We run take-out robots on injection moulding machines. For one six-cavity mould we need a vacuum suction cup gripper plate that takes out the mouldings together with their sprue and runner.

1. Volume is 100 a year. The maker is a small machine shop for take-out tooling. It cuts its own simple moulds, and one fitter builds each tool with hand tools.
2. The mouldings lie in three columns 87 mm apart, the middle one in line with the sprue. Each has two flat spots, 18 mm across, to pick it up by. These lie 33 and 68 mm to one side of the long centre line through the sprue; there is a row of mouldings on each side.
3. The sprue points at the tool. It stands 80 mm above the spots and is about 4 mm thick over its last 25 mm. With its runner it weighs 50 g and needs up to 45 N to come free. It is dropped separately from the mouldings.
4. Carry 1 kg of mouldings at 5 m/s², or 0.5 kg at 20 m/s², with the plate upright and a safety factor of 2.
5. Mouldings are soft and up to 120 °C. Press no spot with more than 7 N, and take up 7 mm of height error.
6. The robot's wrist plate is 60 mm square, with four M6 on a 40 mm square, and sits behind the tool.
7. The robot supplies -60 kPa and 5 to 6 bar air, each through a 6 mm tube. The vacuum tube may come from either long side.
8. The sprue pick-up must adjust by 6 mm each way along the plate.
9. Take the robot's M5 x 0.5 inductive switch, to signal a missed sprue.
10. Stay within 320 x 190 x 95 mm without tubes and switch, and 1.4 kg without hoses.
11. It runs one shot every 30 s, day and night. A 100 N sideways knock on a cup's mounting must not bend it.

---

## What the shot asks of the lips

The plate upright is the worst case. 1 kg × (9.8 + 5) is 14.8 N and 0.5 kg × (9.8 + 20) is 14.9 N. With the factor of 2, the lips must hold 30 N in shear. At a friction of 0.5 that takes 60 N of suction, or 5 N on each of twelve spots. At 60 kPa this is 83 mm², a working circle of 10.3 mm, so I choose a 15 mm lip.

The runner needs its own grip, because it is pulled with 45 N and dropped at another time. One shot every 30 s makes about a million strokes a year.

## Main choices

| Choice | Taken | Weighed | Why it loses |
|---|---|---|---|
| Cups | two per moulding, 15 mm | one per moulding | needs 10 N, so a lip of about 21 mm in the same proportion, on an 18 mm spot |
| Vacuum into the cup | from the side, into the moving head | through the fixed guide | twelve running seals at a million strokes a year |
| | | hollow stem, hose behind | barb and hose bend make the tool about 94 mm deep, and crowd the sprue gripper |
| Distribution | one manifold, hoses | channels in the plate | a 10 mm plate adds 0.5 kg and breaks the 1.4 kg limit |
| Sprue gripper | behind the plate, sprue through a 30 mm opening | on the cup side | the feed hoses cross there |

## A plate that leaves room for the wrist

The outer column's nuts reach x = 87 + 8.1 = 95.1 mm from the sprue axis. With the M6 square centred at 126.5, the wrist plate starts at 96.5 and clears them. This gives a plate 262 x 155 mm.

If the cups pull with their full 60 N and the jaws with 45 N, 105 N acts 106.5 mm from the nearer screws. Counting only the 60 mm under the wrist plate, less two 6.6 holes, the stress is 11,200 N·mm / 195 mm³ = 57 MPa. That is low for 6061-T6, which yields at about 275 MPa and bears some 95 in long reversed bending. With the full width working, 5 mm of thickness sags 0.4 mm at the sprue and 3 mm would sag 1.8 mm, so I keep 5.

## Holders that yield 8 mm

Head and stem are one piece of brass. The 5.95 mm stem slides greased in a 6 mm steel sleeve, 19 mm long. The sleeve's collar seats on the plate and sets the height of the lips.

- **Spring:** 0.46 N/mm, 19 mm free and 15 fitted. It gives 1.8 N at rest and 5.5 N after 8 mm. A 7 mm boss under the head then lands on the sleeve, before the coils close.
- **Outer stop:** a 9 mm washer under an M3 screw in the stem's end.
- **Knock:** 100 N at port height acts 20 mm above the sleeve, and 2,000 N·mm / 20.7 mm³ is 97 MPa. At the top of the nipple it is 150 MPa. Drawn brass yields at about 300.

## Twelve hoses from six outlets

Each outlet feeds the first head of a pair. A link hose goes on to the second head, whose last port is plugged. The 6 mm gallery has 28 mm², about the same as six 2.5 mm barb bores.

The heads turn freely, and only the hoses hold them. I therefore splay each pair's barbs and cut the links long. I estimate bends of 14 mm radius or more with one head turned by 8°, and down to 11 mm at 15°. The second figure is below two hose diameters and must be tried; if the hose kinks, the links must be longer.

## A wedge for the sprue

A 20 mm piston pushes a wedge between the tails of two jaws. At 5 bar it gives 157 N. The return spring takes 14 N and the seal about 4, which leaves 70 N per jaw. On a 12° ramp with greased friction of 0.1, the side force is 70 / tan 17.7° = 219 N. Over levers of 12 and 36 mm that is 73 N on the sprue. Pivots, rod guide and jaw spring take some of it, so I rate it at 60 N.

A 12° ramp alone would need 16 mm of stroke. A first ramp of 35° closes the jaws quickly, and the stroke is 10 mm. The jaws open to 21 mm at the sprue.

One jaw has a 90° vee, 5 mm wide, to seat the sprue. Vee and opposite jaw together press with 85 + 60 = 145 N, so 45 N of pull needs a friction of 0.31. The teeth run along the sprue and don't hook against this pull. It is the least certain point of the gripper. If the sprue slips in the test, the teeth must run across it.

A tenon in a keyway keeps the aim while the gripper slides along two slots.

## Pieces, and what their making asks of them

| Piece | Material | Process | Consequence for the shape |
|---|---|---|---|
| Plate | aluminium 6061-T6 | milled from sheet, anodised | flat, with only the keyway cut in the back |
| Sleeve | steel 11SMnPb30 | turned from hexagon, reamed, nickel plated | the bar's hexagon is the collar |
| Head | brass C360 | turned from hexagon, cross drilled, nickel plated | one thread right through makes both ports |
| Suction cup | silicone | press moulded | folds must strip off the core |
| Manifold | aluminium 6061-T6 | milled, anodised | ports drilled straight from three sides |
| Gripper body | aluminium 6061-T6 | milled, hard anodised | cylinder, spring pocket and rod guide on one axis |
| Piston | 42CrMo4 | turned, wedge milled and hardened, rod ground, nickel plated | wedge and rod in one piece |
| Cylinder cap | aluminium 6061-T6 | turned from hexagon, anodised | spigot doubles as piston stop |
| Jaws | 42CrMo4 | milled, hardened, pivot ground | one blank for both |
| Springs | stainless 304 | coiled | closed ends |

At 100 a year only the cup needs a mould, and the shop can cut it. Bought parts are the M10 x 1 nuts, stop screws with washers, 24 barbs, 6 plugs, two push-in fittings, seals, dowels, the other screws and nuts, and the hoses, tubes and wire tie. There is no wiring apart from the robot's own switch.

## Building and servicing

1. Clamp the sleeves, each with one nut.
2. Fit the manifold with its barbs. Its inlet hexagon stands beyond the plate's edge, so a spanner can turn it. Spare holes take the manifold at the other edge.
3. Build the gripper aside, slide it to the sprue and tighten it.
4. Add springs and heads, these with their barbs and plugs already in, then the stop screws from behind.
5. Push on cups, hoses and tubes, and test for leaks.

A worn cup pulls off by hand. A head comes out after its hoses and one screw.

## Check against the brief

| Target | Verdict |
|---|---|
| 100 a year, simple tooling | suits the shop; not costed |
| Spots of 18 mm on the given grid | met, 15 mm lips |
| 80 mm sprue | met; it passes the jaws by 5 mm with the holders fully out |
| 45 N on the runner | to be tested |
| Separate drop | met, vacuum and air are separate |
| 1 kg and 0.5 kg, upright | to be tested; holds by calculation at a friction of 0.5 with the weight close to the lips, with no reserve beyond the factor of 2; the buyer must still give the mouldings' centre of gravity, to work out their tilt |
| 120 °C, no marks | silicone bears about 200 °C; marks to be tested |
| 7 N, 7 mm | travel met, 8 mm, with some 4 mm more in the bellows; force to be measured, as the spring's 5.5 N leaves out stem drag and hoses: above 7 N, a softer spring is needed |
| Wrist plate, supplies, either side | met; one hose must be led around two of the M6 screws, and the other edge needs its hoses routed anew |
| Adjustment of 6 mm each way | met, 7.7 mm back and 12.7 mm forward |
| Missed-sprue signal | to be tested; the wedge's tip stops only 1.7 mm further when the jaws shut empty, and must be reshaped if the switch misses that |
| 320 x 190 x 95 mm | met, about 290 x 167 x 84 |
| 1.4 kg | met by estimate, 1.1 to 1.2 kg |
| A million shots a year | to be tested |
| 100 N knock | met, 150 MPa at worst |

Weak spots that stay open:

- A leak at one cup weakens all twelve; the buyer must say whether the robot stops on low vacuum.
- Loss of air opens the jaws and drops the runner. If the buyer can't allow that, a spring must close them.
- A dry wedge grips with only some 54 N, so a greasing interval has to be set.
- The port washers seal on lands only 0.6 mm wide at their narrowest, hence the leak test; should they fail it, the heads need a wider hexagon.

design.py (build123d, millimetres) builds the pieces and their assembly, and ends with product, the parts list, where each made piece names the folder of its shop programs. Its other words: bodies: what moves as one, the first standing still; joins: how the copies of a body hold; joints: a tree, each at 0 in the pose drawn; stops: copies that meet at the end of a range; followers: pushed along until they touch; springs: their two ends; cables: drawn only; order: each copy with the way it comes from, and how far; show: about six seconds of the product at work; stands: false if it is held, hung or bolted down; mounted: what a wall, door or bench holds; part_of: the larger machine; carries: the load of its use; yearly: how many are made in a year; spec: the ratings, loads, sizes and flows of such a product; turn: leaves its place by turning; drives: what moves each axis; tools: tool points with their payload.

FILE: design.py
"""Take-out plate for a six-cavity injection mould: twelve sprung bellows cups, and a sprue gripper on the back."""

import math

from build123d import *


BREAK = 0.3  # broken edges and small lead-ins
LEAD = 0.5  # lead-in of the fittings, the piston rod and the cup's bore
PITCH = {3: 0.5, 4: 0.7, 5: 0.8}
M4_CLEAR, M4_COUNTERBORE = 4.5, 7.5
PORT = 5  # M5 pneumatic port
G18, G18_PITCH, G18_DRILL = 9.728, 0.907, 8.8  # G1/8 port, ISO 228

# Plate: origin in the middle of the sprue opening, on the cup face
FACE_Z = 31
PLATE_X, PLATE_W, PLATE_T, PLATE_R = (-101, 161), 155, 5, 8
OPENING = 30
COLUMNS, ROWS = (-87, 0, 87), (-68, -33, 33, 68)
HOLDER_HOLE = 10.2
MOUNT_X, MOUNT_PITCH, MOUNT_HOLE = 126.5, 40, 6.6  # four M6 to the robot's wrist plate, on a 40 mm square
SLOT_X, SLOT_L, SLOT_PITCH = -53.5, 25, 16
TENON_W, TENON_L, TENON_H = 5.9, 30, 1.2  # the gripper's tenon keeps its aim over the slots' whole length
KEYWAY_W, KEYWAY_L, KEYWAY_DEPTH = TENON_W + 0.1, TENON_L + SLOT_L - M4_CLEAR, TENON_H + 0.3  # in the back of the plate

# Holder
STROKE, SWIVEL = 8, 15
SLEEVE_UP, BARREL_D = 6, 9  # a plain barrel on a hexagon collar, which sets the cup's height
SLEEVE_D, SLEEVE_PITCH, SLEEVE_BACK, SLEEVE_THREAD_L = 10, 1, 13, 10.5  # M10 x 1; the plain rest is a pilot in the plate
SLEEVE_BORE, SLEEVE_MOUTH, SLEEVE_CHAMFER = 6, 0.2, 0.65
SLEEVE_L = SLEEVE_UP + SLEEVE_BACK
NUT_AF, NUT_H = 14, 3
SPRING_D, SPRING_WIRE, SPRING_L = 8.5, 0.6, 15
SPRING_COILS, SPRING_FREE = 5, 19  # 0.46 N/mm: 1.8 N at rest, 5.5 N at the stop
HEAD_AF, HEAD_H = 10, 10
SPOT_D, SPOT_DEPTH = 8.5, 0.5  # spot faces widen the flats for the sealing washers
BOSS_D, BOSS_L = 7.1, SPRING_L - STROKE  # centres the spring, and lands on the sleeve before the coils close
NIPPLE_D, NIPPLE_L, BEAD_D, BEAD_LAND, BEAD_L, BEAD_TIP, AIRWAY = 8, 3, 9.4, 0.8, 3, 7, 3
STEM_D, STEM_L = SLEEVE_BORE - 0.05, SLEEVE_L + STROKE  # one piece with the head; greased, 0.05 of running play
STOP_THREAD, STOP_SCREW_L, STOP_TAP_L, STOP_DRILL_L, STOP_SINK = 3, 8, 8.5, 10, 3.4  # the stop screw goes into the stem's end while a spanner holds the head
STOP_WASHER_D, STOP_WASHER_BORE, STOP_WASHER_T = 9, 3.2, 0.8  # ISO 7093, centred by the screw and clamped on the stem's end face
TAIL_Z = -BOSS_L - STEM_L  # the stem's end, from the underside of the head
HEAD_Z = SLEEVE_UP + SPRING_L
PORT_Z = HEAD_Z + HEAD_H / 2
# Each holder, column by column from the near edge: how far its head is turned, and the side of its plug (0: two barbs)
HEADS = [(-5, -1), (0, 0), (5, 0), (10, -1), (-5, 1), (-20, 0), (5, 0), (10, -1), (-5, 1), (-15, 0), (0, 0), (-15, 1)]
HOLDERS = [(x, y) for x in COLUMNS for y in ROWS]

# Bellows cup, 50 Shore A: a lip and two folds on a thick neck
CUP_D, CUP_H, CUP_THROAT, CUP_LIP, CUP_DISH = 15, 22, 7.2, 0.4, 1.8
CUP_FOOT_D, CUP_FOOT_H, CUP_NECK_D, CUP_NECK_Z = 13.4, 1.5, 14.6, (3, 7.5)
FOLDS, FOLD_Z, FOLD_PITCH, FOLD_TIP_D, FOLD_ROOT_D, FOLD_R = 2, 9.6, 4.8, 15.4, 9.6, 0.5
FOLD_INSIDE_D, CUP_BORE = 11.4, 0.9 * NIPPLE_D  # the neck seals by being stretched over the nipple
REACH = HEAD_Z + HEAD_H + CUP_H

# M5 fittings
WASHER_D, WASHER_T = 8, 1
FITTING_AF, FITTING_HEX, FITTING_THREAD = 7, 2, 4.5
BARB_D, BARB_ROOT, BARB_L, BARB_BORE = 5, 4, 7.5, 2.5
HOSE_D, TUBE_D, TIE_D = 7, 6, 1.5  # silicone hose 7 x 4, polyurethane tube 6 x 4

# Manifold: origin in the middle of its underside
BLOCK_W, BLOCK_L, BLOCK_H = 30, 42, 13
BLOCK_AT = (43, 53)
BLOCK_PORTS = (-15, -5, 5)
BLOCK_SCREW_Y, BLOCK_SCREW_PITCH, BLOCK_SINK = 15, 18, 4
GALLERY_D, GALLERY_L, BLOCK_TAP_L, INLET_TAP_L, INLET_DRILL_L = 6, 38, 6, 7.5, 9.5
INLET_AF, INLET_HEX, INLET_D, INLET_BORE = 12, (3.5, 10.5), 11.5, 4  # push-in fitting; its hexagon stands beyond the plate's edge
INLET_THREAD, SOCKET_L, SOCKET_DEPTH = 6, 12, 10
RING_D, RING_T, RING_NECK, RING_GAP = 11.5, 1.5, 8, 1.5

# Sprue gripper: origin on the cylinder's axis, between the two pivots. A greased wedge on the piston rod spreads the jaws' tails
PIVOT_X, JAW_OPEN = -36, 17
JAW_L, JAW_T, JAW_TIP, JAW_TAPER = 42, 8, 5, 29
TEETH, TOOTH_PITCH, TOOTH_DEPTH = 12, 2, 0.85
NOTCH_W = 5  # a 90 degree vee in the near jaw seats the sprue, so that the runner can't swing
PIVOT_Y, TAIL_L, TAIL_R, HEEL_R = 8, 12, 4, 3.5
PIVOT_D, PIVOT_L, PIVOT_HOLE, PRESS = 4, 20, 4.05, 0.02  # each dowel runs greased in its jaw, and is pressed into the body down to a shoulder
PISTON_STROKE, FAST_RAMP, GRIP_RAMP, KNEE_R, WEDGE_X = 10, 35, 12, 3, -13  # the steep ramp closes the jaws to 9 mm, the flat one grips with over 60 N a jaw at 5 bar
OPENER_D, OPENER_WIRE, OPENER_COILS, OPENER_FREE = 4, 0.4, 18, 25  # the jaw spring keeps the tails on the wedge: 2.3 N open, 3.9 N shut
NEST_X, NEST_D, NEST_DEPTH, NEST_LEAN = 9, 5, 5, JAW_OPEN / 2  # its drilled seats lie in line when the jaws are half open
BODY_X, BODY_W, BODY_H, BODY_CORNER = (-62, 6), 26, 26, 2
FORK_X, FORK_W, VENT_D = -16.5, JAW_T + 0.2, 2.5
BODY_SCREW_X, BODY_SCREW_HOLE, BODY_SINK = -20, 4.3, 5
SWITCH_X, SWITCH_THREAD, SWITCH_PITCH = -3.5, 5, 0.5  # seat for the robot's M5 x 0.5 inductive switch: the wedge's tip reaches its middle only if the jaws shut empty
GUIDE_D, POCKET_D, POCKET_X, BORE_D = 10, 13.5, -23, 20
RETURN_D, RETURN_WIRE, RETURN_L, RETURN_COILS, RETURN_FREE = 12.6, 0.9, 19, 5.5, 31  # 8 N open, 14 N shut, against some 4 N of seal drag
PISTON_X, PISTON_L, PISTON_D, ROD_D = POCKET_X - RETURN_L, 6, BORE_D - 0.1, GUIDE_D - 0.15  # the coats take 0.03 of each play; the rod floats, so that both tails share its push
SEAL_D, SEAL_H, SEAL_GROOVE_W, SEAL_LIP, SEAL_SPREAD = 14, 2.55, 3, 0.7, 0.25  # pneumatic lip seal 20 x 14, each lip sprung by its spread
ORING_BORE, ORING_CORD, GROOVE_D, GROOVE_W, GROOVE_AT = 17, 1.5, 17.5, 2, 2.5  # the cap's O-ring: 17% of squeeze, 71% of fill
CAP_THREAD, CAP_PITCH, CAP_THREAD_L, CAP_RELIEF_D, CAP_RELIEF_W, CAP_AF, CAP_HEAD = 22, 1, 6, 20.6, 1.5, 24, 4
CAP_CORNERS, SEAL_LEAD = 25.5, 0.8  # the corners clear the plate; both seals enter over a 30 degree lead-in
CAP_REACH, CAP_RECESS, BODY_TAP_L, BODY_DRILL_L = PISTON_X - PISTON_L - BODY_X[0], (14, 2), 7.5, 9
FEED_D, FEED_KEY = 10, 2.5  # round push-in fitting, driven by a key from inside
SLOT_NUT_W, SLOT_NUT_T, SLOT_NUT_H, CROWN_W, CROWN_R, CROWN_TAPER = 12, 3, 4.5, 10.5, 2.5, 55

BORE_X = PISTON_X + PISTON_STROKE  # the piston lands on the bore's floor as the teeth meet, and spares them
ROD_END = WEDGE_X - PISTON_X  # from the piston's front face
SPRUE_X = -PIVOT_X  # the middle of the opening, from the pivots
TOOTH_GAPS = [JAW_L - k * TOOTH_PITCH for k in range(1, TEETH + 1)]
NOTCHED_GAPS = [x for x in TOOTH_GAPS if abs(x - SPRUE_X) > NOTCH_W / 2 + TOOTH_DEPTH]
# The centre of a tail's round end as the piston sees it, from its front face: with the jaw open, and shut
NOSE_OPEN = Vector(-PISTON_X, PIVOT_Y) + Vector(-TAIL_L, 0).rotate(Axis.Z, JAW_OPEN)
NOSE_SHUT = Vector(-PISTON_X - TAIL_L - PISTON_STROKE, PIVOT_Y)
# The jaw spring's seat, from the jaw's pivot; the spring's ends lie in the cones of the drill's point
NEST_MOUTH, NEST_WAY = Vector(NEST_X, -PIVOT_Y), Vector(0, 1).rotate(Axis.Z, -NEST_LEAN)
NEST_SLOPE = math.tan(math.radians(31))
NEST_OPEN = Vector(0, PIVOT_Y) + (NEST_MOUTH + NEST_WAY * NEST_DEPTH / 2).rotate(Axis.Z, JAW_OPEN)
OPENER_L = round(2 * NEST_OPEN.Y + NEST_DEPTH + (NEST_D - OPENER_D) * NEST_SLOPE, 1)

UP = (Align.CENTER, Align.CENTER, Align.MIN)
DOWN = (Align.CENTER, Align.CENTER, Align.MAX)
MOUNT_HOLES = [(MOUNT_X + i * MOUNT_PITCH / 2, j * MOUNT_PITCH / 2) for i in (-1, 1) for j in (-1, 1)]
BLOCK_SCREWS = [(i * BLOCK_SCREW_PITCH / 2, BLOCK_SCREW_Y) for i in (-1, 1)]
BLOCK_HOLES = [(BLOCK_AT[0] + x, j * (BLOCK_AT[1] + y)) for j in (-1, 1) for x, y in BLOCK_SCREWS]  # the manifold fits either edge
BODY_SCREWS = [(BODY_SCREW_X, j * SLOT_PITCH / 2) for j in (-1, 1)]
PIVOTS = [(0, j * PIVOT_Y) for j in (1, -1)]


def core(d):
    """Tap drill of a coarse thread."""
    return d - PITCH[d]


def point(d):
    """Height of a 140 degree drill point."""
    return d / 2 * math.tan(math.radians(20))


def tapped(d, thread, drilled, sink):
    """Half section of a blind tapped hole with a 60 degree centre at its mouth, as (radius, depth)."""
    return [(0, 0), (sink / 2, 0), (d / 2, (sink - d) / 2 / math.tan(math.radians(30))), (d / 2, thread), (core(d) / 2, thread), (core(d) / 2, drilled), (0, drilled + point(core(d)))]


def hexagon(af, z0, z1):
    """A hexagon about z with flats toward y, its corners chamfered at 30 degrees."""
    with BuildPart(mode=Mode.PRIVATE) as bar:
        with BuildSketch(Plane.XY.offset(z0)):
            RegularPolygon(af / 2, 6, major_radius=False)
        extrude(amount=z1 - z0)
        drop = 0.1 * af * math.tan(math.radians(30))
        with BuildSketch(Plane.XZ):
            Polygon((0, z0), (0.49 * af, z0), (0.59 * af, z0 + drop), (0.59 * af, z1 - drop), (0.49 * af, z1), (0, z1), align=None)
        revolve(axis=Axis.Z, mode=Mode.INTERSECT)
    return bar.part


def make_plate():
    with BuildPart() as plate:
        with BuildSketch():
            with Locations((sum(PLATE_X) / 2, 0)):
                RectangleRounded(PLATE_X[1] - PLATE_X[0], PLATE_W, PLATE_R)
            Circle(OPENING / 2, mode=Mode.SUBTRACT)
            with Locations([(SLOT_X, y) for _, y in BODY_SCREWS]):
                SlotOverall(SLOT_L, M4_CLEAR, mode=Mode.SUBTRACT)
        extrude(amount=-PLATE_T)
        for places, d in ((HOLDERS, HOLDER_HOLE), (MOUNT_HOLES, MOUNT_HOLE), (BLOCK_HOLES, M4_CLEAR)):
            with Locations(places):
                Hole(d / 2)
        with BuildSketch(Plane.XY.offset(-PLATE_T)):
            with Locations((SLOT_X, 0)):
                SlotOverall(KEYWAY_L, KEYWAY_W)
        extrude(amount=KEYWAY_DEPTH, mode=Mode.SUBTRACT)
        levels = plate.edges().filter_by(Plane.XY).group_by(Axis.Z)
        chamfer(levels[0] + levels[-1], BREAK)
    return plate.part


def make_sleeve():
    """Origin under the collar, on the plate's face."""
    r, barrel, c = SLEEVE_D / 2, BARREL_D / 2, SLEEVE_CHAMFER
    with BuildPart() as sleeve:
        add(hexagon(NUT_AF, 0, NUT_H))
        with BuildSketch(Plane.XZ):  # threaded shank below, spring seat above
            Polygon((0, -SLEEVE_BACK), (r - c, -SLEEVE_BACK), (r, c - SLEEVE_BACK), (r, 0), (0, 0), align=None)
            Polygon((0, NUT_H), (barrel, NUT_H), (barrel, SLEEVE_UP - SLEEVE_MOUTH), (barrel - SLEEVE_MOUTH, SLEEVE_UP), (0, SLEEVE_UP), align=None)
        revolve(axis=Axis.Z)
        with Locations(Plane.XY.offset(SLEEVE_UP), Plane((0, 0, -SLEEVE_BACK), z_dir=(0, 0, -1))):
            CounterSinkHole(SLEEVE_BORE / 2, SLEEVE_BORE / 2 + SLEEVE_MOUTH, counter_sink_angle=90)
    return sleeve.part


def make_head():
    bead, top, stem = HEAD_H + NIPPLE_L, HEAD_H + NIPPLE_L + BEAD_L, STEM_D / 2
    with BuildPart() as head:
        add(hexagon(HEAD_AF, 0, HEAD_H))
        with BuildSketch(Plane.XZ):  # stem and spring boss below, cup nipple above
            Polygon((0, TAIL_Z), (stem - BREAK, TAIL_Z), (stem, TAIL_Z + BREAK), (stem, -BOSS_L), (BOSS_D / 2, -BOSS_L), (BOSS_D / 2, 0), (0, 0), align=None)
            Polygon((0, HEAD_H), (NIPPLE_D / 2, HEAD_H), (NIPPLE_D / 2, bead), (BEAD_D / 2, bead), (BEAD_D / 2, bead + BEAD_LAND), (BEAD_TIP / 2, top), (0, top), align=None)
        revolve(axis=Axis.Z)
        with BuildSketch(Plane.XZ):  # the stop screw's blind thread, and the airway down to the ports
            Polygon(*[(r, TAIL_Z + z) for r, z in tapped(STOP_THREAD, STOP_TAP_L, STOP_DRILL_L, STOP_SINK)], align=None)
            Polygon((0, HEAD_H / 2), (AIRWAY / 2, HEAD_H / 2), (AIRWAY / 2, top), (0, top), align=None)
        revolve(axis=Axis.Z, mode=Mode.SUBTRACT)
        with Locations(Plane.XZ.shift_origin((0, 0, HEAD_H / 2))):  # one M5 thread right through makes both ports
            Cylinder(PORT / 2, 2 * HEAD_AF, mode=Mode.SUBTRACT)
        with Locations([Plane((0, side * HEAD_AF / 2, HEAD_H / 2), z_dir=(0, side, 0)) for side in (-1, 1)]):
            Cylinder(SPOT_D / 2, SPOT_DEPTH, align=DOWN, mode=Mode.SUBTRACT)
    return head.part


def cup_folds(root, tip):
    """The zigzag of the bellows as (radius, z), from the neck to the root of the lip."""
    return [((tip if k % 2 else root) / 2, FOLD_Z + k * FOLD_PITCH / 2) for k in range(2 * FOLDS + 1)]


def make_cup():
    neck = [(CUP_FOOT_D / 2, 0), (CUP_FOOT_D / 2, CUP_FOOT_H), *[(CUP_NECK_D / 2, z) for z in CUP_NECK_Z]]
    lip = [(CUP_D / 2, CUP_H - CUP_LIP), (CUP_D / 2, CUP_H), (CUP_D / 2 - CUP_LIP, CUP_H), (CUP_THROAT / 2, CUP_H - CUP_DISH)]
    seat = [(BEAD_D / 2, CUP_NECK_Z[1]), (BEAD_D / 2, NIPPLE_L), (CUP_BORE / 2, NIPPLE_L), (CUP_BORE / 2, LEAD), (CUP_BORE / 2 + LEAD, 0)]
    with BuildPart() as cup:
        with BuildSketch(Plane.XZ) as section:
            Polygon(*neck, *cup_folds(FOLD_ROOT_D, FOLD_TIP_D), *lip, *reversed(cup_folds(CUP_THROAT, FOLD_INSIDE_D)), *seat, align=None)
            fillet(section.vertices().filter_by_position(Axis.Y, CUP_NECK_Z[1], CUP_H - 1), FOLD_R)
        revolve(axis=Axis.Z)
    return cup.part


def coil(d, wire, length):
    with BuildPart() as spring:
        Cylinder(d / 2, length, align=UP)
        Hole(d / 2 - wire)
    return spring.part


def make_holder_spring():
    return coil(SPRING_D, SPRING_WIRE, SPRING_L)


def make_return_spring():
    return coil(RETURN_D, RETURN_WIRE, RETURN_L)


def make_jaw_spring():
    return coil(OPENER_D, OPENER_WIRE, OPENER_L)


def make_manifold():
    with BuildPart() as block:
        Box(BLOCK_W, BLOCK_L, BLOCK_H, align=UP)
        chamfer(block.edges().filter_by(Plane.XY), BREAK)
        with Locations([(x, y, BLOCK_H) for x, y in BLOCK_SCREWS]):
            CounterBoreHole(M4_CLEAR / 2, M4_COUNTERBORE / 2, BLOCK_SINK)
        with BuildSketch(Plane.XY.offset(BLOCK_H / 2)):  # G1/8 inlet and the blind gallery behind it
            step = INLET_DRILL_L + point(G18_DRILL - GALLERY_D)
            inlet = [(0, 0), (G18 / 2 + BREAK, 0), (G18 / 2, BREAK), (G18 / 2, INLET_TAP_L), (G18_DRILL / 2, INLET_TAP_L), (G18_DRILL / 2, INLET_DRILL_L),
                     (GALLERY_D / 2, step), (GALLERY_D / 2, GALLERY_L), (0, GALLERY_L + point(GALLERY_D))]
            Polygon(*[(r, BLOCK_L / 2 - depth) for r, depth in inlet], align=None)
        revolve(axis=Axis((0, 0, BLOCK_H / 2), (0, 1, 0)), mode=Mode.SUBTRACT)
        for side in (-1, 1):  # three M5 outlets a side
            with Locations([Plane((side * BLOCK_W / 2, y, BLOCK_H / 2), z_dir=(side, 0, 0)) for y in BLOCK_PORTS]):
                Hole(core(PORT) / 2, BLOCK_W / 2)
                CounterSinkHole(PORT / 2, PORT / 2 + 0.1, BLOCK_TAP_L, 90)
    return block.part


def make_gripper_body():
    rear, front = BODY_X
    with BuildPart() as body:
        with BuildSketch(Plane.XY.offset(-BODY_H / 2)) as plan:
            with Locations(((rear + front) / 2, 0)):
                Rectangle(front - rear, BODY_W)
            fillet(plan.vertices(), BODY_CORNER)
        extrude(amount=BODY_H)
        with BuildSketch(Plane.XY.offset(BODY_H / 2)):  # tenon
            with Locations((BODY_SCREW_X, 0)):
                SlotOverall(TENON_L, TENON_W)
        extrude(amount=TENON_H)
        chamfer(body.edges().group_by(Axis.Z)[-1], BREAK)
        with Locations((FORK_X, 0, 0)):  # fork for the jaws
            Box(front - FORK_X, BODY_W, FORK_W, align=(Align.MIN, Align.CENTER, Align.CENTER), mode=Mode.SUBTRACT)
        with BuildSketch():  # cap thread, cylinder, spring pocket and rod guide, on one axis; the guide runs on along both cheeks
            minor = (CAP_THREAD - CAP_PITCH) / 2
            Polygon((rear, 0), (front, 0), (front, GUIDE_D / 2), (POCKET_X + BREAK, GUIDE_D / 2), (POCKET_X, GUIDE_D / 2 + BREAK), (POCKET_X, POCKET_D / 2),
                    (BORE_X, POCKET_D / 2), (BORE_X, BORE_D / 2), (rear + BODY_DRILL_L + SEAL_LEAD, BORE_D / 2), (rear + BODY_DRILL_L, minor),
                    (rear + BODY_TAP_L, minor), (rear + BODY_TAP_L, CAP_THREAD / 2), (rear, CAP_THREAD / 2), align=None)
        revolve(axis=Axis.X, mode=Mode.SUBTRACT)
        with Locations([(x, y, BODY_H / 2) for x, y in PIVOTS]):  # the dowels' seats, and the holes to drive them out
            CounterSinkHole((PIVOT_D - PRESS) / 2, PIVOT_D / 2 + BREAK, (BODY_H + PIVOT_L) / 2, 90)
            Hole(VENT_D / 2)
        with Locations(Plane.XY.offset(-BODY_H / 2).rotated((180, 0, 0))):
            with Locations(BODY_SCREWS):
                CounterBoreHole(BODY_SCREW_HOLE / 2, M4_COUNTERBORE / 2, BODY_SINK)
            with Locations(((POCKET_X + BORE_X) / 2, 0)):  # vents the spring's room
                Hole(VENT_D / 2, BODY_H / 2)
            with Locations((SWITCH_X, 0)):
                CounterSinkHole(SWITCH_THREAD / 2, SWITCH_THREAD / 2 + BREAK, BODY_H / 2, 90)
    return body.part


def seal_groove(middle, root, width):
    """A seal's groove in the piston or the cap's spigot, as (radius, z), rising."""
    return [(PISTON_D / 2, middle - width / 2), (root / 2, middle - width / 2), (root / 2, middle + width / 2), (PISTON_D / 2, middle + width / 2)]


def ramp(nose, angle):
    """The flank of the wedge that touches a tail's end, as a line toward the piston."""
    back = Vector(-1, 0).rotate(Axis.Z, -angle)
    return Axis(nose + back.rotate(Axis.Z, 90) * TAIL_R, back)


def wedge_outline():
    """The wedge seen along the pivots, x from the piston's front face: two ramps a side, joined by a round knee."""
    fast, grip = ramp(NOSE_OPEN, FAST_RAMP), ramp(NOSE_SHUT, GRIP_RAMP)
    flank = [fast.intersect(Plane.YZ.offset(ROD_END)), fast.intersect(grip), grip.intersect(Plane.ZX.offset(GUIDE_D / 2 + BREAK))]
    with BuildSketch(mode=Mode.PRIVATE) as outline:
        Polygon(*[(p.X, p.Y) for p in flank], *[(p.X, -p.Y) for p in reversed(flank)], align=None)
        fillet(outline.vertices().group_by(Axis.X)[1], KNEE_R)
    return outline.sketch


def make_piston():
    r, rod, wedge = PISTON_D / 2, ROD_D / 2, wedge_outline()
    with BuildPart() as piston:
        with BuildSketch(Plane.XZ):
            Polygon((0, -PISTON_L), (r - BREAK, -PISTON_L), (r, BREAK - PISTON_L), *seal_groove(-PISTON_L / 2, SEAL_D, SEAL_GROOVE_W), (r, -BREAK), (r - BREAK, 0),
                    (rod, 0), (rod, ROD_END - LEAD), (rod - LEAD, ROD_END), (0, ROD_END), align=None)
        revolve(axis=Axis.Z)
        with BuildSketch(Plane.ZY):  # both flanks of the wedge
            with Locations((ROD_END, 0)):
                Rectangle(wedge.bounding_box().size.X, BORE_D, align=(Align.MAX, Align.CENTER))
            add(wedge, mode=Mode.SUBTRACT)
        extrude(amount=GUIDE_D, both=True, mode=Mode.SUBTRACT)
    return piston.part


def make_cylinder_cap():
    r, thread = PISTON_D / 2, CAP_THREAD / 2
    with BuildPart() as cap:
        add(hexagon(CAP_AF, -CAP_HEAD, 0))
        Cylinder(CAP_CORNERS / 2, CAP_HEAD, align=DOWN, mode=Mode.INTERSECT)
        with BuildSketch(Plane.XZ):  # relief, M22 x 1 thread and the sealed spigot that stops the piston
            Polygon((0, 0), (CAP_RELIEF_D / 2, 0), (CAP_RELIEF_D / 2, CAP_RELIEF_W), (thread, CAP_RELIEF_W), (thread, CAP_THREAD_L - thread + r), (r, CAP_THREAD_L),
                    *seal_groove(CAP_REACH - GROOVE_AT, GROOVE_D, GROOVE_W), (r, CAP_REACH - BREAK), (r - BREAK, CAP_REACH), (0, CAP_REACH), align=None)
        revolve(axis=Axis.Z)
        with Locations((0, 0, CAP_REACH)):  # the recess lets the air reach the piston's face
            CounterBoreHole(core(PORT) / 2, CAP_RECESS[0] / 2, CAP_RECESS[1])
        with Locations(Plane.XY.offset(-CAP_HEAD).rotated((180, 0, 0))):
            CounterSinkHole(PORT / 2, PORT / 2 + 0.1, BLOCK_TAP_L, 90)
    return cap.part


def jaw_outline():
    """A jaw seen along its pivot, shut: the teeth lie on -y, the tail's round end on -x."""
    heel = (0, -TAIL_R)
    with BuildSketch(mode=Mode.PRIVATE) as outline:
        Polygon((JAW_L, -PIVOT_Y), (JAW_L, JAW_TIP - PIVOT_Y), (JAW_L - JAW_TAPER, TAIL_R), (-TAIL_L, TAIL_R), (-TAIL_L, -TAIL_R), heel, (PIVOT_Y - TAIL_R, -PIVOT_Y), align=None)
        fillet(outline.vertices().sort_by_distance(heel)[0], HEEL_R)
        with Locations((-TAIL_L, 0)):
            Circle(TAIL_R)
    return outline.sketch


def toothed_jaw(gaps):
    with BuildPart() as jaw:
        extrude(jaw_outline(), amount=JAW_T / 2, both=True)
        with Locations([Plane((0, 0, side * JAW_T / 2), z_dir=(0, 0, side)) for side in (-1, 1)]):
            CounterSinkHole(PIVOT_HOLE / 2, PIVOT_HOLE / 2 + BREAK, counter_sink_angle=90)
        with BuildSketch(Plane(NEST_MOUTH, x_dir=NEST_WAY, z_dir=(0, 0, 1))):  # the jaw spring's seat
            Polygon((-1, 0), (NEST_DEPTH + NEST_SLOPE * NEST_D / 2, 0), (NEST_DEPTH, NEST_D / 2), (-1, NEST_D / 2), align=None)
        revolve(axis=Axis(NEST_MOUTH, NEST_WAY), mode=Mode.SUBTRACT)
        with BuildSketch():
            with Locations([(x, -PIVOT_Y) for x in gaps]):
                RegularPolygon(TOOTH_DEPTH, 4)
        extrude(amount=JAW_T, both=True, mode=Mode.SUBTRACT)
    return jaw.part


def make_jaw():
    return toothed_jaw(TOOTH_GAPS)


def make_notched_jaw():
    with BuildPart() as jaw:
        add(toothed_jaw(NOTCHED_GAPS))
        with BuildSketch():
            with Locations((SPRUE_X, -PIVOT_Y)):
                RegularPolygon(NOTCH_W / 2, 4)
        extrude(amount=JAW_T, both=True, mode=Mode.SUBTRACT)
    return jaw.part


# Bought parts


def make_sleeve_nut():
    with BuildPart() as part:
        add(hexagon(NUT_AF, 0, NUT_H))
        Hole(SLEEVE_D / 2)
    return part.part


def make_lock_nut():
    with BuildPart() as part:  # ISO 10511 M4
        add(hexagon(7, 0, 3.2))
        with Locations((0, 0, 3.2)):
            Cone(3.3, 2.8, 1.8, align=UP)
        Hole(2)
    return part.part


def make_stop_washer():
    with BuildPart() as washer:
        Cylinder(STOP_WASHER_D / 2, STOP_WASHER_T, align=UP)
        Hole(STOP_WASHER_BORE / 2)
    return washer.part


def cap_screw(d, length):
    head, key = {3: (5.5, 2.5), 4: (7, 3)}[d]
    with BuildPart() as screw:  # ISO 4762
        Cylinder(head / 2, d, align=UP)
        Cylinder(d / 2, length, align=DOWN)
        ends = screw.edges().filter_by(GeomType.CIRCLE).sort_by(Axis.Z)
        chamfer([ends[0], ends[-1]], d / 10)
        with BuildSketch(Plane.XY.offset(d)):
            RegularPolygon(key / 2, 6, major_radius=False)
        extrude(amount=-0.55 * d, mode=Mode.SUBTRACT)
    return screw.part


def dowel(d, length):
    with BuildPart() as pin:  # ISO 8734
        Cylinder(d / 2, length, align=UP)
        chamfer(pin.edges().filter_by(GeomType.CIRCLE), d / 10)
    return pin.part


def make_o_ring():
    with BuildPart() as ring:
        Torus((ORING_BORE + ORING_CORD) / 2, ORING_CORD / 2)
    return ring.part


def make_piston_seal():
    """A U-ring with its heel on z = 0 and its free lips toward the air."""
    inner, outer, spread = SEAL_D / 2, BORE_D / 2, SEAL_SPREAD
    with BuildPart() as seal:
        with BuildSketch(Plane.XZ):
            Polygon((inner + spread, 0), (outer - spread, 0), (outer + spread, -SEAL_H), (outer + spread - SEAL_LIP, -SEAL_H), (outer - 1.2, -SEAL_H / 2),
                    (inner + 1.2, -SEAL_H / 2), (inner - spread + SEAL_LIP, -SEAL_H), (inner - spread, -SEAL_H), align=None)
        revolve(axis=Axis.Z)
    return seal.part


def make_sealing_washer():
    with BuildPart() as washer:
        Cylinder(WASHER_D / 2, WASHER_T, align=UP)
        Hole(PORT / 2 + 0.05)
    return washer.part


def make_port_plug():
    with BuildPart() as plug:
        add(hexagon(FITTING_AF, 0, FITTING_HEX))
        Cylinder(PORT / 2, FITTING_THREAD, align=DOWN)
        chamfer(plug.edges().sort_by(Axis.Z)[0], LEAD)
    return plug.part


def make_hose_barb():
    root, tooth, step = BARB_ROOT / 2, BARB_D / 2, BARB_L / 3
    with BuildPart() as barb:
        add(make_port_plug())
        with BuildSketch(Plane.XZ):
            with Locations((0, FITTING_HEX)):
                Polygon((0, 0), (root, 0), (root, step), (tooth, step), (root, 2 * step), (tooth, 2 * step), (root - BREAK, BARB_L), (0, BARB_L), align=None)
        revolve(axis=Axis.Z)
        Hole(BARB_BORE / 2)
    return barb.part


def push_in(d, thread, length):
    """The round body of a push-in fitting, with its socket for 6 mm tube."""
    with BuildPart() as body:
        Cylinder(d / 2, SOCKET_L, align=UP)
        Cylinder(thread / 2, length, align=DOWN)
        ends = body.edges().filter_by(GeomType.CIRCLE).sort_by(Axis.Z)
        chamfer([ends[0], ends[-1]], LEAD)
        with Locations((0, 0, SOCKET_L)):
            CounterBoreHole(TUBE_D / 2 + 0.1, RING_NECK / 2, RING_GAP, SOCKET_DEPTH)
    return body.part


def make_vacuum_fitting():
    with BuildPart() as fitting:
        add(hexagon(INLET_AF, *INLET_HEX))
        Hole(RING_NECK / 2 + 1)
        add(push_in(INLET_D, G18, INLET_THREAD))
        Hole(INLET_BORE / 2)
    return fitting.part


def make_air_fitting():
    with BuildPart() as fitting:
        add(push_in(FEED_D, PORT, FITTING_THREAD))
        with BuildSketch():  # the airway is the socket for a hexagon key
            RegularPolygon(FEED_KEY / 2, 6, major_radius=False)
        extrude(amount=SOCKET_L, both=True, mode=Mode.SUBTRACT)
    return fitting.part


def make_release_ring():
    with BuildPart() as ring:
        Cylinder(RING_NECK / 2, 2 * RING_GAP)
        with Locations((0, 0, RING_GAP)):
            Cylinder(RING_D / 2, RING_T, align=UP)
        fillet(ring.edges().sort_by(Axis.Z)[-1], LEAD)
        Hole(TUBE_D / 2 + 0.1)
    return ring.part


def make_slot_nut():
    with BuildPart() as part:
        with BuildSketch():
            RectangleRounded(SLOT_NUT_W, SLOT_NUT_W, 1.5)
        extrude(amount=SLOT_NUT_T)
        with BuildSketch(Plane.XY.offset(SLOT_NUT_T)):
            RectangleRounded(CROWN_W, CROWN_W, CROWN_R)
        extrude(amount=SLOT_NUT_H - SLOT_NUT_T, taper=CROWN_TAPER)
        with Locations((0, 0, SLOT_NUT_H)):
            CounterSinkHole(2, 2 + BREAK, counter_sink_angle=90)
    return part.part

# Places
FACE = Pos(0, 0, FACE_Z)
FLIP = Rot(180, 0, 0)
SEATS = [FACE * Pos(x, y) for x, y in HOLDERS]
SLIDERS = [seat * Rot(0, 0, turn) for seat, (turn, _) in zip(SEATS, HEADS)]
BLOCK = FACE * Pos(*BLOCK_AT)
INLET = BLOCK * Pos(0, BLOCK_L / 2, BLOCK_H / 2) * Rot(-90, 0, 0)
GRIPPER = FACE * Pos(PIVOT_X, 0, -PLATE_T - BODY_H / 2)
FORWARD = Rot(0, 90, 0)
JAWS = [GRIPPER * side * Pos(0, PIVOT_Y) * Rot(0, 0, JAW_OPEN) for side in (Pos(), FLIP)]
FEED = GRIPPER * Pos(BODY_X[0] - CAP_HEAD, 0) * Rot(0, -90, 0)

# M5 ports, with z pointing out of their faces: (holder, side) on the heads, then (row, side) on the manifold
HEAD_PORTS = {(k, side): slider * Pos(side * (HEAD_AF / 2 - SPOT_DEPTH), 0, PORT_Z) * Rot(0, side * 90, 0) for k, slider in enumerate(SLIDERS, 1) for side in (-1, 1)}
OUTLETS = {(k, side): BLOCK * Pos(side * BLOCK_W / 2, y, BLOCK_H / 2) * Rot(0, side * 90, 0) * Rot(0, 0, 30) for k, y in enumerate(BLOCK_PORTS, 1) for side in (-1, 1)}
PORTS = {(kind, *key): port for kind, ports in (("head", HEAD_PORTS), ("block", OUTLETS)) for key, port in ports.items()}
PLUGGED = [("head", k, side) for k, (_, side) in enumerate(HEADS, 1) if side]
BARBED = [port for port in PORTS if port not in PLUGGED]
ON_WASHER = Pos(0, 0, WASHER_T)

if __name__ == "__main__":
    sleeve, sleeve_nut, head, cup, spring = make_sleeve(), make_sleeve_nut(), make_head(), make_cup(), make_holder_spring()
    nut, washer, barb, plug, ring = make_lock_nut(), make_sealing_washer(), make_hose_barb(), make_port_plug(), make_release_ring()
    block_screw, gripper_screw, stop_screw = cap_screw(4, 20), cap_screw(4, 30), cap_screw(STOP_THREAD, STOP_SCREW_L)
    slot_nut, stop_washer, pivot = make_slot_nut(), make_stop_washer(), dowel(PIVOT_D, PIVOT_L)
    assembly = Compound(children=[
        FACE * make_plate(),  # Plate-1
        *[seat * sleeve for seat in SEATS],  # Sleeve
        *[seat * Pos(0, 0, -PLATE_T - NUT_H) * sleeve_nut for seat in SEATS],  # Sleeve nut
        *[seat * Pos(0, 0, SLEEVE_UP) * spring for seat in SEATS],  # Holder spring
        *[slider * Pos(0, 0, -SLEEVE_BACK) * FLIP * stop_washer for slider in SLIDERS],  # Stop washer
        *[slider * Pos(0, 0, -SLEEVE_BACK - STOP_WASHER_T) * FLIP * stop_screw for slider in SLIDERS],  # Stop screw
        *[slider * Pos(0, 0, HEAD_Z) * Rot(0, 0, 90) * head for slider in SLIDERS],  # Head
        *[slider * Pos(0, 0, HEAD_Z + HEAD_H) * cup for slider in SLIDERS],  # Suction cup
        *[PORTS[p] * ON_WASHER * barb for p in BARBED],  # Hose barb
        *[PORTS[p] * washer for p in BARBED],  # Barb washer
        *[PORTS[p] * ON_WASHER * plug for p in PLUGGED],  # Port plug
        *[PORTS[p] * washer for p in PLUGGED],  # Plug washer
        BLOCK * make_manifold(),  # Manifold-1
        *[BLOCK * Pos(x, y, BLOCK_H - BLOCK_SINK) * block_screw for x, y in BLOCK_SCREWS],  # Manifold screw
        *[BLOCK * Pos(x, y, -PLATE_T) * FLIP * nut for x, y in BLOCK_SCREWS],  # Manifold nut
        INLET * make_vacuum_fitting(),  # Vacuum fitting-1
        INLET * Pos(0, 0, SOCKET_L) * ring,  # Vacuum release ring-1
        GRIPPER * make_gripper_body(),  # Gripper body-1
        GRIPPER * Pos(PISTON_X, 0) * FORWARD * make_piston(),  # Piston-1
        GRIPPER * Pos(PISTON_X, 0) * FORWARD * make_return_spring(),  # Return spring-1
        GRIPPER * Pos(BODY_X[0], 0) * FORWARD * Rot(0, 0, 90) * make_cylinder_cap(),  # Cylinder cap-1
        GRIPPER * Pos(PISTON_X - (PISTON_L - SEAL_GROOVE_W) / 2, 0) * FORWARD * make_piston_seal(),  # Piston seal-1
        GRIPPER * Pos(PISTON_X - PISTON_L - GROOVE_AT, 0) * FORWARD * make_o_ring(),  # O-ring-1
        JAWS[0] * make_jaw(),  # Jaw-1
        JAWS[1] * make_notched_jaw(),  # Notched jaw-1
        GRIPPER * Pos(NEST_OPEN.X, -OPENER_L / 2) * Rot(-90, 0, 0) * make_jaw_spring(),  # Jaw spring-1
        *[GRIPPER * Pos(x, y, -PIVOT_L / 2) * pivot for x, y in PIVOTS],  # Pivot dowel
        FEED * make_air_fitting(),  # Air fitting-1
        FEED * Pos(0, 0, SOCKET_L) * ring,  # Air release ring-1
        *[GRIPPER * Pos(x, y, BODY_SINK - BODY_H / 2) * FLIP * gripper_screw for x, y in BODY_SCREWS],  # Gripper screw
        *[FACE * Pos(PIVOT_X + x, y) * slot_nut for x, y in BODY_SCREWS],  # Slot nut
    ])


def on(place, x=0, y=0, z=0):
    """A point of a placed piece, in the product's frame."""
    return list((place * Pos(x, y, z)).position)


def way(place, sign=1):
    """The direction of a placed piece's z."""
    return list(Plane(place).z_dir * sign)


def copies(name, numbers):
    return [f"{name}-{k}" for k in numbers]


def thread(male, d, pitch, start, end):
    return {"male": male, "d": d, "pitch": pitch, "from": start, "to": end}


ALL = range(1, len(HOLDERS) + 1)
FITTINGS = {**{port: [f"Hose barb-{k}", f"Barb washer-{k}"] for k, port in enumerate(BARBED, 1)},
            **{port: [f"Port plug-{k}", f"Plug washer-{k}"] for k, port in enumerate(PLUGGED, 1)}}


def fit_ports(ports):
    """Assembly steps: a barb or plug, with its captive washer, is screwed into each port."""
    return [{"put": FITTINGS[port], "from": way(PORTS[port]), "travel": 8} for port in ports]


def pressed(depth):
    return {f"holder {k}.slide": depth for k in ALL}


def hose(start, body, route, end, end_body):
    """A hose between two barbs, through points measured from the plate's origin. Its last stretch moves with the head that it ends on."""
    seat = WASHER_T + FITTING_HEX
    points = [on(start, z=seat), on(start, z=seat + BARB_L), *[on(FACE, *p) for p in route], on(end, z=seat + BARB_L), on(end, z=seat)]
    ways = [way(start)] * 2 + tangents(points[1:-1]) + [way(end, -1)] * 2
    bodies = [body] * (len(points) - 4) + [end_body] * 4
    return {"d": HOSE_D, "finish": "translucent white silicone", "through": [list(row) for row in zip(bodies, points, ways)]}


def tangents(points):
    """The direction at each inner point of a line: that of the circle through it and its neighbours."""
    legs = [Vector(b) - Vector(a) for a, b in zip(points, points[1:])]
    return [list((a / a.length**2 + b / b.length**2).normalized()) for a, b in zip(legs, legs[1:])]


def tie(route):
    points = [on(FACE, *p) for p in route]
    ways = [heading(*points[:2]), *tangents(points), heading(*points[-2:])]
    return {"d": TIE_D, "finish": "black plastic", "through": [["plate", p, w] for p, w in zip(points, ways)]}


def heading(a, b):
    return list((Vector(b) - Vector(a)).normalized())


def tube(fitting, route):
    """A supply tube from the floor of its push-in socket to its free end."""
    points = [on(fitting, z=SOCKET_L - SOCKET_DEPTH), on(fitting, z=SOCKET_L + RING_GAP + RING_T), *[on(FACE, *p) for p in route]]
    ways = [way(fitting)] * 2 + tangents(points[1:]) + [heading(*points[-2:])]
    return {"d": TUBE_D, "finish": "#22a6e8 plastic", "through": [["plate", p, w] for p, w in zip(points, ways)]}


# Six feed hoses, (outlet, route, head port)
FEEDS = [
    ((1, -1), [(-7, 43, 9), (-33, 29, 14), (-57, 19, 21), (-84, 13, 24), (-112, 6, 23), (-121, -15, 26)], (2, -1)),
    ((2, -1), [(-9, 50, 6), (-35, 43, 4), (-61, 31, 8), (-84, 10, 6), (-104, 10, 5), (-114, 17, 11), (-114, 26, 20)], (3, -1)),
    ((3, -1), [(-8, 60, 7), (-30, 67, 6), (-54, 68, 4), (-71, 48, 8), (-62, 29, 21), (-40, 27, 28)], (7, -1)),
    ((1, 1), [(89, 42, 7), (111, 35, 8), (128, 19, 10), (138, 1, 12), (138, -23, 18), (123, -36, 25)], (10, 1)),
    ((2, 1), [(93, 49, 6), (117, 43, 6), (137, 26, 5), (146, 2, 5), (140, -22, 5), (127, -42, 5), (107, -56, 5), (82, -59, 8), (58, -56, 12), (37, -48, 20)], (6, 1)),
    ((3, 1), [(87, 59, 8), (106, 62, 4), (119, 58, 6), (126, 46, 14), (118, 35, 23)], (11, 1)),
]
# Six link hoses, (head port, route, head port): on to the second cup, whose last port is plugged
LINKS = [
    ((2, 1), [(-58, -37, 26), (-50, -51, 26), (-58, -66, 26)], (1, 1)),
    ((3, 1), [(-58, 39, 26), (-50, 55, 26), (-56, 67, 26)], (4, 1)),
    ((6, -1), [(-34, -30, 28), (-41, -43, 29), (-35, -59, 28)], (5, -1)),
    ((7, 1), [(31, 41, 26), (36, 51, 26), (31, 66, 26)], (8, 1)),
    ((10, -1), [(56, -32, 26), (49, -46, 26), (56, -61, 26)], (9, -1)),
    ((12, -1), [(54, 71, 25), (44, 58, 24), (46, 44, 24), (54, 36, 25)], (11, -1)),
]
# The two supply tubes to the robot, coiled up, and the wire tie round one of them
VACUUM_TUBE = [
    (39, 115, 4), (43, 134, 0), (43, 156, -7), (26, 169, -18), (3, 159, -23), (-11, 139, -20), (-12, 118, -9), (3, 109, 4), (27, 114, 10),
    (45, 131, 7), (40, 153, 1), (20, 160, -8), (-3, 152, -9), (-13, 131, -4), (-3, 112, 8), (19, 106, 17), (37, 117, 17), (37, 140, 9),
    (16, 149, 1), (-11, 140, 7), (-12, 113, 14), (12, 99, 13), (35, 109, 12), (50, 124, 7), (70, 138, 7),
]
AIR_TUBE = [
    (-134, 6, -21), (-146, 26, -26), (-139, 58, -25), (-115, 63, -15), (-99, 46, -15), (-105, 20, -16), (-133, 17, -18), (-142, 42, -21), (-124, 58, -20),
    (-103, 48, -21), (-107, 22, -22), (-127, 17, -26), (-141, 36, -27), (-127, 57, -27), (-103, 51, -28), (-103, 24, -28), (-110, -4, -28), (-122, -29, -28),
]
TIE = [(57, 110, 4), (49, 117, 8), (46, 120, 15), (39, 125, 19), (35, 126, 13), (35, 124, 4), (39, 121, -2), (45, 118, 2), (50, 117, 10), (49, 117, 20)]

PLATED, RED_NYLON = {"finish": "nickel", "material": "brass"}, {"finish": "#c8454b plastic", "material": "PA6"}
BARB, PLUG = "barb fitting M5 for 4 mm hose bore, with captive sealing washer", "blanking plug M5, with captive sealing washer"
FITTING_M5 = [thread(True, PORT, PITCH[PORT], [0, 0, 0], [0, 0, -FITTING_THREAD])]
STOP = "socket cap screw M3x8 with captive 9 mm washer and thread-locking patch"
VACUUM_FITTING, AIR_FITTING = "push-in fitting G1/8 for 6 mm tube, with captive seal", "round push-in fitting M5 for 6 mm tube, with captive seal"

product = {
    "name": "Twelve-cup vacuum take-out plate with sprue gripper",
    "yearly": 100,
    "pieces": {
        "Plate": {"folder": "plate", "material": "aluminium 6061-T6", "finish": "#f0f0f2 anodised aluminium"},
        "Sleeve": {"folder": "sleeve", "material": "free-cutting steel 11SMnPb30", "finish": "nickel",
                   "threads": [thread(True, SLEEVE_D, SLEEVE_PITCH, [0, 0, -SLEEVE_BACK], [0, 0, SLEEVE_THREAD_L - SLEEVE_BACK])]},
        "Head": {"folder": "head", "material": "brass C360", "finish": "nickel",
                 "threads": [thread(False, STOP_THREAD, PITCH[STOP_THREAD], [0, 0, TAIL_Z], [0, 0, TAIL_Z + STOP_TAP_L])]},
        "Suction cup": {"folder": "cup", "material": "silicone", "finish": "#e2492b rubber"},
        "Holder spring": {"folder": "holder_spring", "material": "stainless steel 304", "finish": "stainless steel"},
        "Manifold": {"folder": "manifold", "material": "aluminium 6061-T6", "finish": "#f0f0f2 anodised aluminium"},
        "Gripper body": {"folder": "gripper_body", "material": "aluminium 6061-T6", "finish": "#4a4f4c anodised aluminium",
                         "threads": [thread(False, CAP_THREAD, CAP_PITCH, [BODY_X[0], 0, 0], [BODY_X[0] + BODY_TAP_L, 0, 0])]},
        "Piston": {"folder": "piston", "material": "alloy steel 42CrMo4", "finish": "nickel"},
        "Cylinder cap": {"folder": "cylinder_cap", "material": "aluminium 6061-T6", "finish": "anodised aluminium",
                         "threads": [thread(True, CAP_THREAD, CAP_PITCH, [0, 0, CAP_RELIEF_W], [0, 0, CAP_THREAD_L])]},
        "Return spring": {"folder": "return_spring", "material": "stainless steel 304", "finish": "stainless steel"},
        "Jaw": {"folder": "jaw", "material": "alloy steel 42CrMo4", "finish": "blackened steel"},
        "Notched jaw": {"folder": "notched_jaw", "material": "alloy steel 42CrMo4", "finish": "blackened steel"},
        "Jaw spring": {"folder": "jaw_spring", "material": "stainless steel 304", "finish": "stainless steel"},
        "Sleeve nut": {"bought": "thin panel nut M10x1, 14 across flats", **PLATED, "threads": [thread(False, SLEEVE_D, SLEEVE_PITCH, [0, 0, 0], [0, 0, NUT_H])]},
        "Stop washer": {"bought": STOP, "material": "steel", "finish": "zinc steel"},
        "Stop screw": {"bought": STOP, "material": "steel", "finish": "zinc steel", "threads": [thread(True, STOP_THREAD, PITCH[STOP_THREAD], [0, 0, 0], [0, 0, -STOP_SCREW_L])]},
        "Hose barb": {"bought": BARB, **PLATED, "threads": FITTING_M5},
        "Barb washer": {"bought": BARB, **RED_NYLON},
        "Port plug": {"bought": PLUG, **PLATED, "threads": FITTING_M5},
        "Plug washer": {"bought": PLUG, **RED_NYLON},
        "Manifold screw": {"bought": "ISO4762 M4x20", "finish": "blackened steel"},
        "Manifold nut": {"bought": "ISO10511 M4"},
        "Vacuum fitting": {"bought": VACUUM_FITTING, **PLATED, "threads": [thread(True, G18, G18_PITCH, [0, 0, 0], [0, 0, -INLET_THREAD])]},
        "Vacuum release ring": {"bought": VACUUM_FITTING, "finish": "black plastic", "material": "acetal (POM)"},
        "Air fitting": {"bought": AIR_FITTING, **PLATED, "threads": FITTING_M5},
        "Air release ring": {"bought": AIR_FITTING, "finish": "black plastic", "material": "acetal (POM)"},
        "O-ring": {"bought": "ORING 17x1.5", "material": "rubber NBR"},
        "Piston seal": {"bought": "pneumatic piston lip seal 20 x 14 x 2.55, NBR, greased", "material": "rubber NBR", "finish": "black rubber"},
        "Pivot dowel": {"bought": "hardened dowel pin ISO 8734 4 m6 x 20", "material": "bearing steel 100Cr6", "finish": "steel"},
        "Gripper screw": {"bought": "ISO4762 M4x30", "finish": "blackened steel"},  # set with thread locker
        "Slot nut": {"bought": "square slot nut M4, 12 x 12", "finish": "nickel", "material": "steel", "threads": [thread(False, 4, PITCH[4], [0, 0, 0], [0, 0, SLOT_NUT_H])]},
    },
    "bodies": {
        "plate": ["Plate-1"],
        **{f"holder {k}": [f"Head-{k}", f"Stop washer-{k}", f"Stop screw-{k}", f"Suction cup-{k}", *FITTINGS["head", k, -1], *FITTINGS["head", k, 1]] for k in ALL},
        "piston": ["Piston-1", "Piston seal-1"],
        "far jaw": ["Jaw-1"],
        "near jaw": ["Notched jaw-1"],
    },
    "joins": [
        *[[f"Suction cup-{k}", f"Head-{k}", "snap"] for k in ALL],
        *[[pin, "Gripper body-1", "press"] for pin in copies("Pivot dowel", (1, 2))],
    ],
    "joints": [
        # A stem has no stop in turning: its hoses hold it within the swivel. The bellows yield 4 mm more than the slide
        *[{"name": f"holder {k}", "type": "turn-slide", "on": "plate", "moves": f"holder {k}", "at": on(seat), "axis": [0, 0, -1], "range": {"slide": [0, STROKE], "turn": [-SWIVEL, SWIVEL]}} for k, seat in zip(ALL, SEATS)],
        {"name": "grip", "type": "slide", "on": "plate", "moves": "piston", "at": on(GRIPPER, PISTON_X), "axis": [1, 0, 0], "range": [0, PISTON_STROKE]},
        {"name": "far jaw", "type": "hinge", "on": "plate", "moves": "far jaw", "at": on(JAWS[0]), "axis": [0, 0, -1], "range": [0, JAW_OPEN]},
        {"name": "near jaw", "type": "hinge", "on": "plate", "moves": "near jaw", "at": on(JAWS[1]), "axis": [0, 0, 1], "range": [0, JAW_OPEN]},
    ],
    "followers": [{"joint": joint, "between": [jaw, "Piston-1"], "toward": -1} for joint, jaw in (("far jaw", "Jaw-1"), ("near jaw", "Notched jaw-1"))],
    "stops": [
        *[{"joint": f"holder {k}.slide", "at": at, "between": [f"{piece}-{k}", f"Sleeve-{k}"]} for k in ALL for at, piece in ((0, "Stop washer"), (STROKE, "Head"))],
        {"joint": "grip", "at": 0, "between": ["Piston-1", "Cylinder cap-1"]},
        {"joint": "grip", "at": PISTON_STROKE, "between": ["Piston-1", "Gripper body-1"]},
    ],
    "springs": [
        *[{"copy": f"Holder spring-{k}", "from": ["plate", on(seat, z=SLEEVE_UP)], "to": [f"holder {k}", on(seat, z=HEAD_Z)]} for k, seat in zip(ALL, SEATS)],
        {"copy": "Return spring-1", "from": ["piston", on(GRIPPER, PISTON_X)], "to": ["plate", on(GRIPPER, POCKET_X)]},
        {"copy": "Jaw spring-1", "from": ["near jaw", on(GRIPPER, NEST_OPEN.X, -OPENER_L / 2)], "to": ["far jaw", on(GRIPPER, NEST_OPEN.X, OPENER_L / 2)]},
    ],
    "drives": [{"joint": "grip", "by": ["Gripper body-1", "Piston-1"], "rated": 157, "peak": 188, "speed": 100}],  # 20 mm bore at 5 and 6 bar, before the spring's share
    # With the plate upright the lips hold 30 N in shear: a safety factor of 2 allows 1 kg to be lifted at 5 m/s2, and 0.5 kg at 20 m/s2
    "tools": [{"on": "Plate-1", "at": on(FACE, z=REACH), "payload_kg": 1}, {"on": "Jaw-1", "at": on(GRIPPER, SPRUE_X), "payload_kg": 0.05}],
    # The tool has no electrics: ejector, vacuum switch, valves, stop circuit and the sprue switch with its lead belong to the robot.
    # Vacuum, -60 kPa: blue tube, G1/8 push-in fitting, manifold, six feed hoses, six link hoses, twelve cups of 5 N each.
    # Air, 5 to 6 bar from a 3/2 valve: blue tube, M5 push-in fitting, the gripper's cylinder. Vented, its springs draw the wedge back and open the jaws.
    "cables": [
        *[hose(OUTLETS[a], "plate", route, HEAD_PORTS[b], f"holder {b[0]}") for a, route, b in FEEDS],
        *[hose(HEAD_PORTS[a], f"holder {a[0]}", route, HEAD_PORTS[b], f"holder {b[0]}") for a, route, b in LINKS],
        tube(INLET, VACUUM_TUBE),
        tube(FEED, AIR_TUBE),
        tie(TIE),
    ],
    "order": [
        {"put": ["Plate-1"]},
        {"put": copies("Sleeve", ALL), "from": [0, 0, 1], "travel": 25},
        {"put": copies("Sleeve nut", ALL), "from": [0, 0, -1], "travel": 15},
        {"group": "manifold", "steps": [
            {"put": ["Manifold-1"]},
            *fit_ports([("block", *port) for port in OUTLETS]),
            {"put": ["Vacuum fitting-1", "Vacuum release ring-1"], "from": [0, 1, 0], "travel": 10},
        ]},
        {"put": ["@manifold"], "from": [0, 0, 1], "travel": 20},
        {"put": copies("Manifold screw", (1, 2)), "from": [0, 0, 1], "travel": 30},
        {"put": copies("Manifold nut", (1, 2)), "from": [0, 0, -1], "travel": 10},
        {"group": "piston", "steps": [
            {"put": ["Piston-1"]},
            {"put": ["Piston seal-1"], "from": [-1, 0, 0], "travel": 6},
            {"put": ["Return spring-1"], "from": [1, 0, 0], "travel": 35},
        ]},
        {"group": "cap", "steps": [
            {"put": ["Cylinder cap-1"]},
            {"put": ["O-ring-1"], "from": [1, 0, 0], "travel": 6},
            {"put": ["Air fitting-1", "Air release ring-1"], "from": [-1, 0, 0], "travel": 8},
        ]},
        {"group": "gripper", "steps": [
            {"put": ["Gripper body-1"]},
            {"put": ["@piston"], "from": [-1, 0, 0], "travel": 55},
            {"put": ["@cap"], "from": [-1, 0, 0], "travel": 18},
            {"put": ["Jaw-1"], "from": [0, 1, 0], "travel": 25},
            {"put": ["Pivot dowel-1"], "from": [0, 0, 1], "travel": 25},
            {"put": ["Jaw spring-1"], "from": [0, -1, 0], "travel": 25},
            {"put": ["Notched jaw-1"], "from": [0, -1, 0], "travel": 25},
            {"put": ["Pivot dowel-2"], "from": [0, 0, 1], "travel": 25},
        ]},
        {"put": ["@gripper"], "from": [0, 0, -1], "travel": 30},
        {"put": copies("Gripper screw", (1, 2)), "from": [0, 0, -1], "travel": 35},
        {"put": copies("Slot nut", (1, 2)), "from": [0, 0, 1], "travel": 10},
        {"put": copies("Holder spring", ALL), "from": [0, 0, 1], "travel": 20},
        *[step for k in ALL for step in (
            {"group": f"slider {k}", "steps": [
                {"put": [f"Head-{k}"]},
                *fit_ports([("head", k, side) for side in (-1, 1)]),
            ]},
            {"put": [f"@slider {k}"], "from": [0, 0, 1], "travel": 50},
        )],
        *[{"put": [f"Stop screw-{k}", f"Stop washer-{k}"], "from": [0, 0, -1], "travel": 12} for k in ALL],
        {"put": copies("Suction cup", ALL), "from": [0, 0, 1], "travel": 10},  # hoses and tubes are pushed on last
    ],
    "show": [
        {"move": pressed(STROKE), "seconds": 1.2},  # the cups meet the mouldings
        {"move": {"grip": PISTON_STROKE}, "seconds": 0.8},  # the jaws take the sprue
        {"move": pressed(0), "seconds": 1.2},  # the shot is drawn out of the mould
        {"move": {"grip": 0}, "seconds": 0.8},  # the sprue is dropped
        {"move": pressed(STROKE * 0.75), "seconds": 1},  # the mouldings are set down
        {"move": pressed(0), "seconds": 1},
    ],
    "carries": [
        {"on": copies("Suction cup", ALL), "newtons": 60, "way": [0, 0, 1]},  # the shot sticks in the mould, up to the cups' pull-off force
        {"on": copies("Suction cup", ALL), "newtons": 30, "way": [1, 0, 0]},  # the shot is lifted with the plate upright, up to the lips' hold in shear
        {"on": ["Jaw-1", "Notched jaw-1"], "newtons": 45, "way": [0, 0, 1]},  # the runner hangs on its puller, up to the jaws' hold
    ],
    "stands": False,
    "mounted": ["Plate-1"],
    "part_of": "take-out robot of an injection moulding machine",
    "spec": {
        "grams": 1100,
        "mates": [["Plate-1", "holes 40"], ["Manifold-1", "G1/8"]],
        "loads": [{"in": "Gripper body-1", "bar": 6}, {"on": "Head-1", "newtons": 100, "way": [0, 1, 0], "at": on(SEATS[0], z=PORT_Z)}],  # supply pressure, and a knock on a holder
        "work": [{"drive": "grip", "by": "fluid", "out": "far jaw", "travel": JAW_OPEN, "newtons": 60 * SPRUE_X, "rated": 157}],  # each jaw: 60 N on the sprue at 5 bar, after springs and friction
        "flows": [
            *[{"of": "air", "bar": -0.6, "in": on(INLET, z=SOCKET_L - 2), "out": on(port, z=BARB_L), "bore": 2} for port in OUTLETS.values()],
            *[{"of": "air", "bar": -0.6, "in": on(HEAD_PORTS[port], z=BARB_L), "out": on(SEATS[port[0] - 1], z=REACH - 4), "bore": 2} for _, _, port in FEEDS + LINKS],
            {"of": "air", "bar": 6, "in": on(FEED, z=SOCKET_L - 2), "out": on(GRIPPER, PISTON_X - PISTON_L - 1), "bore": 2},
        ],
    },
}
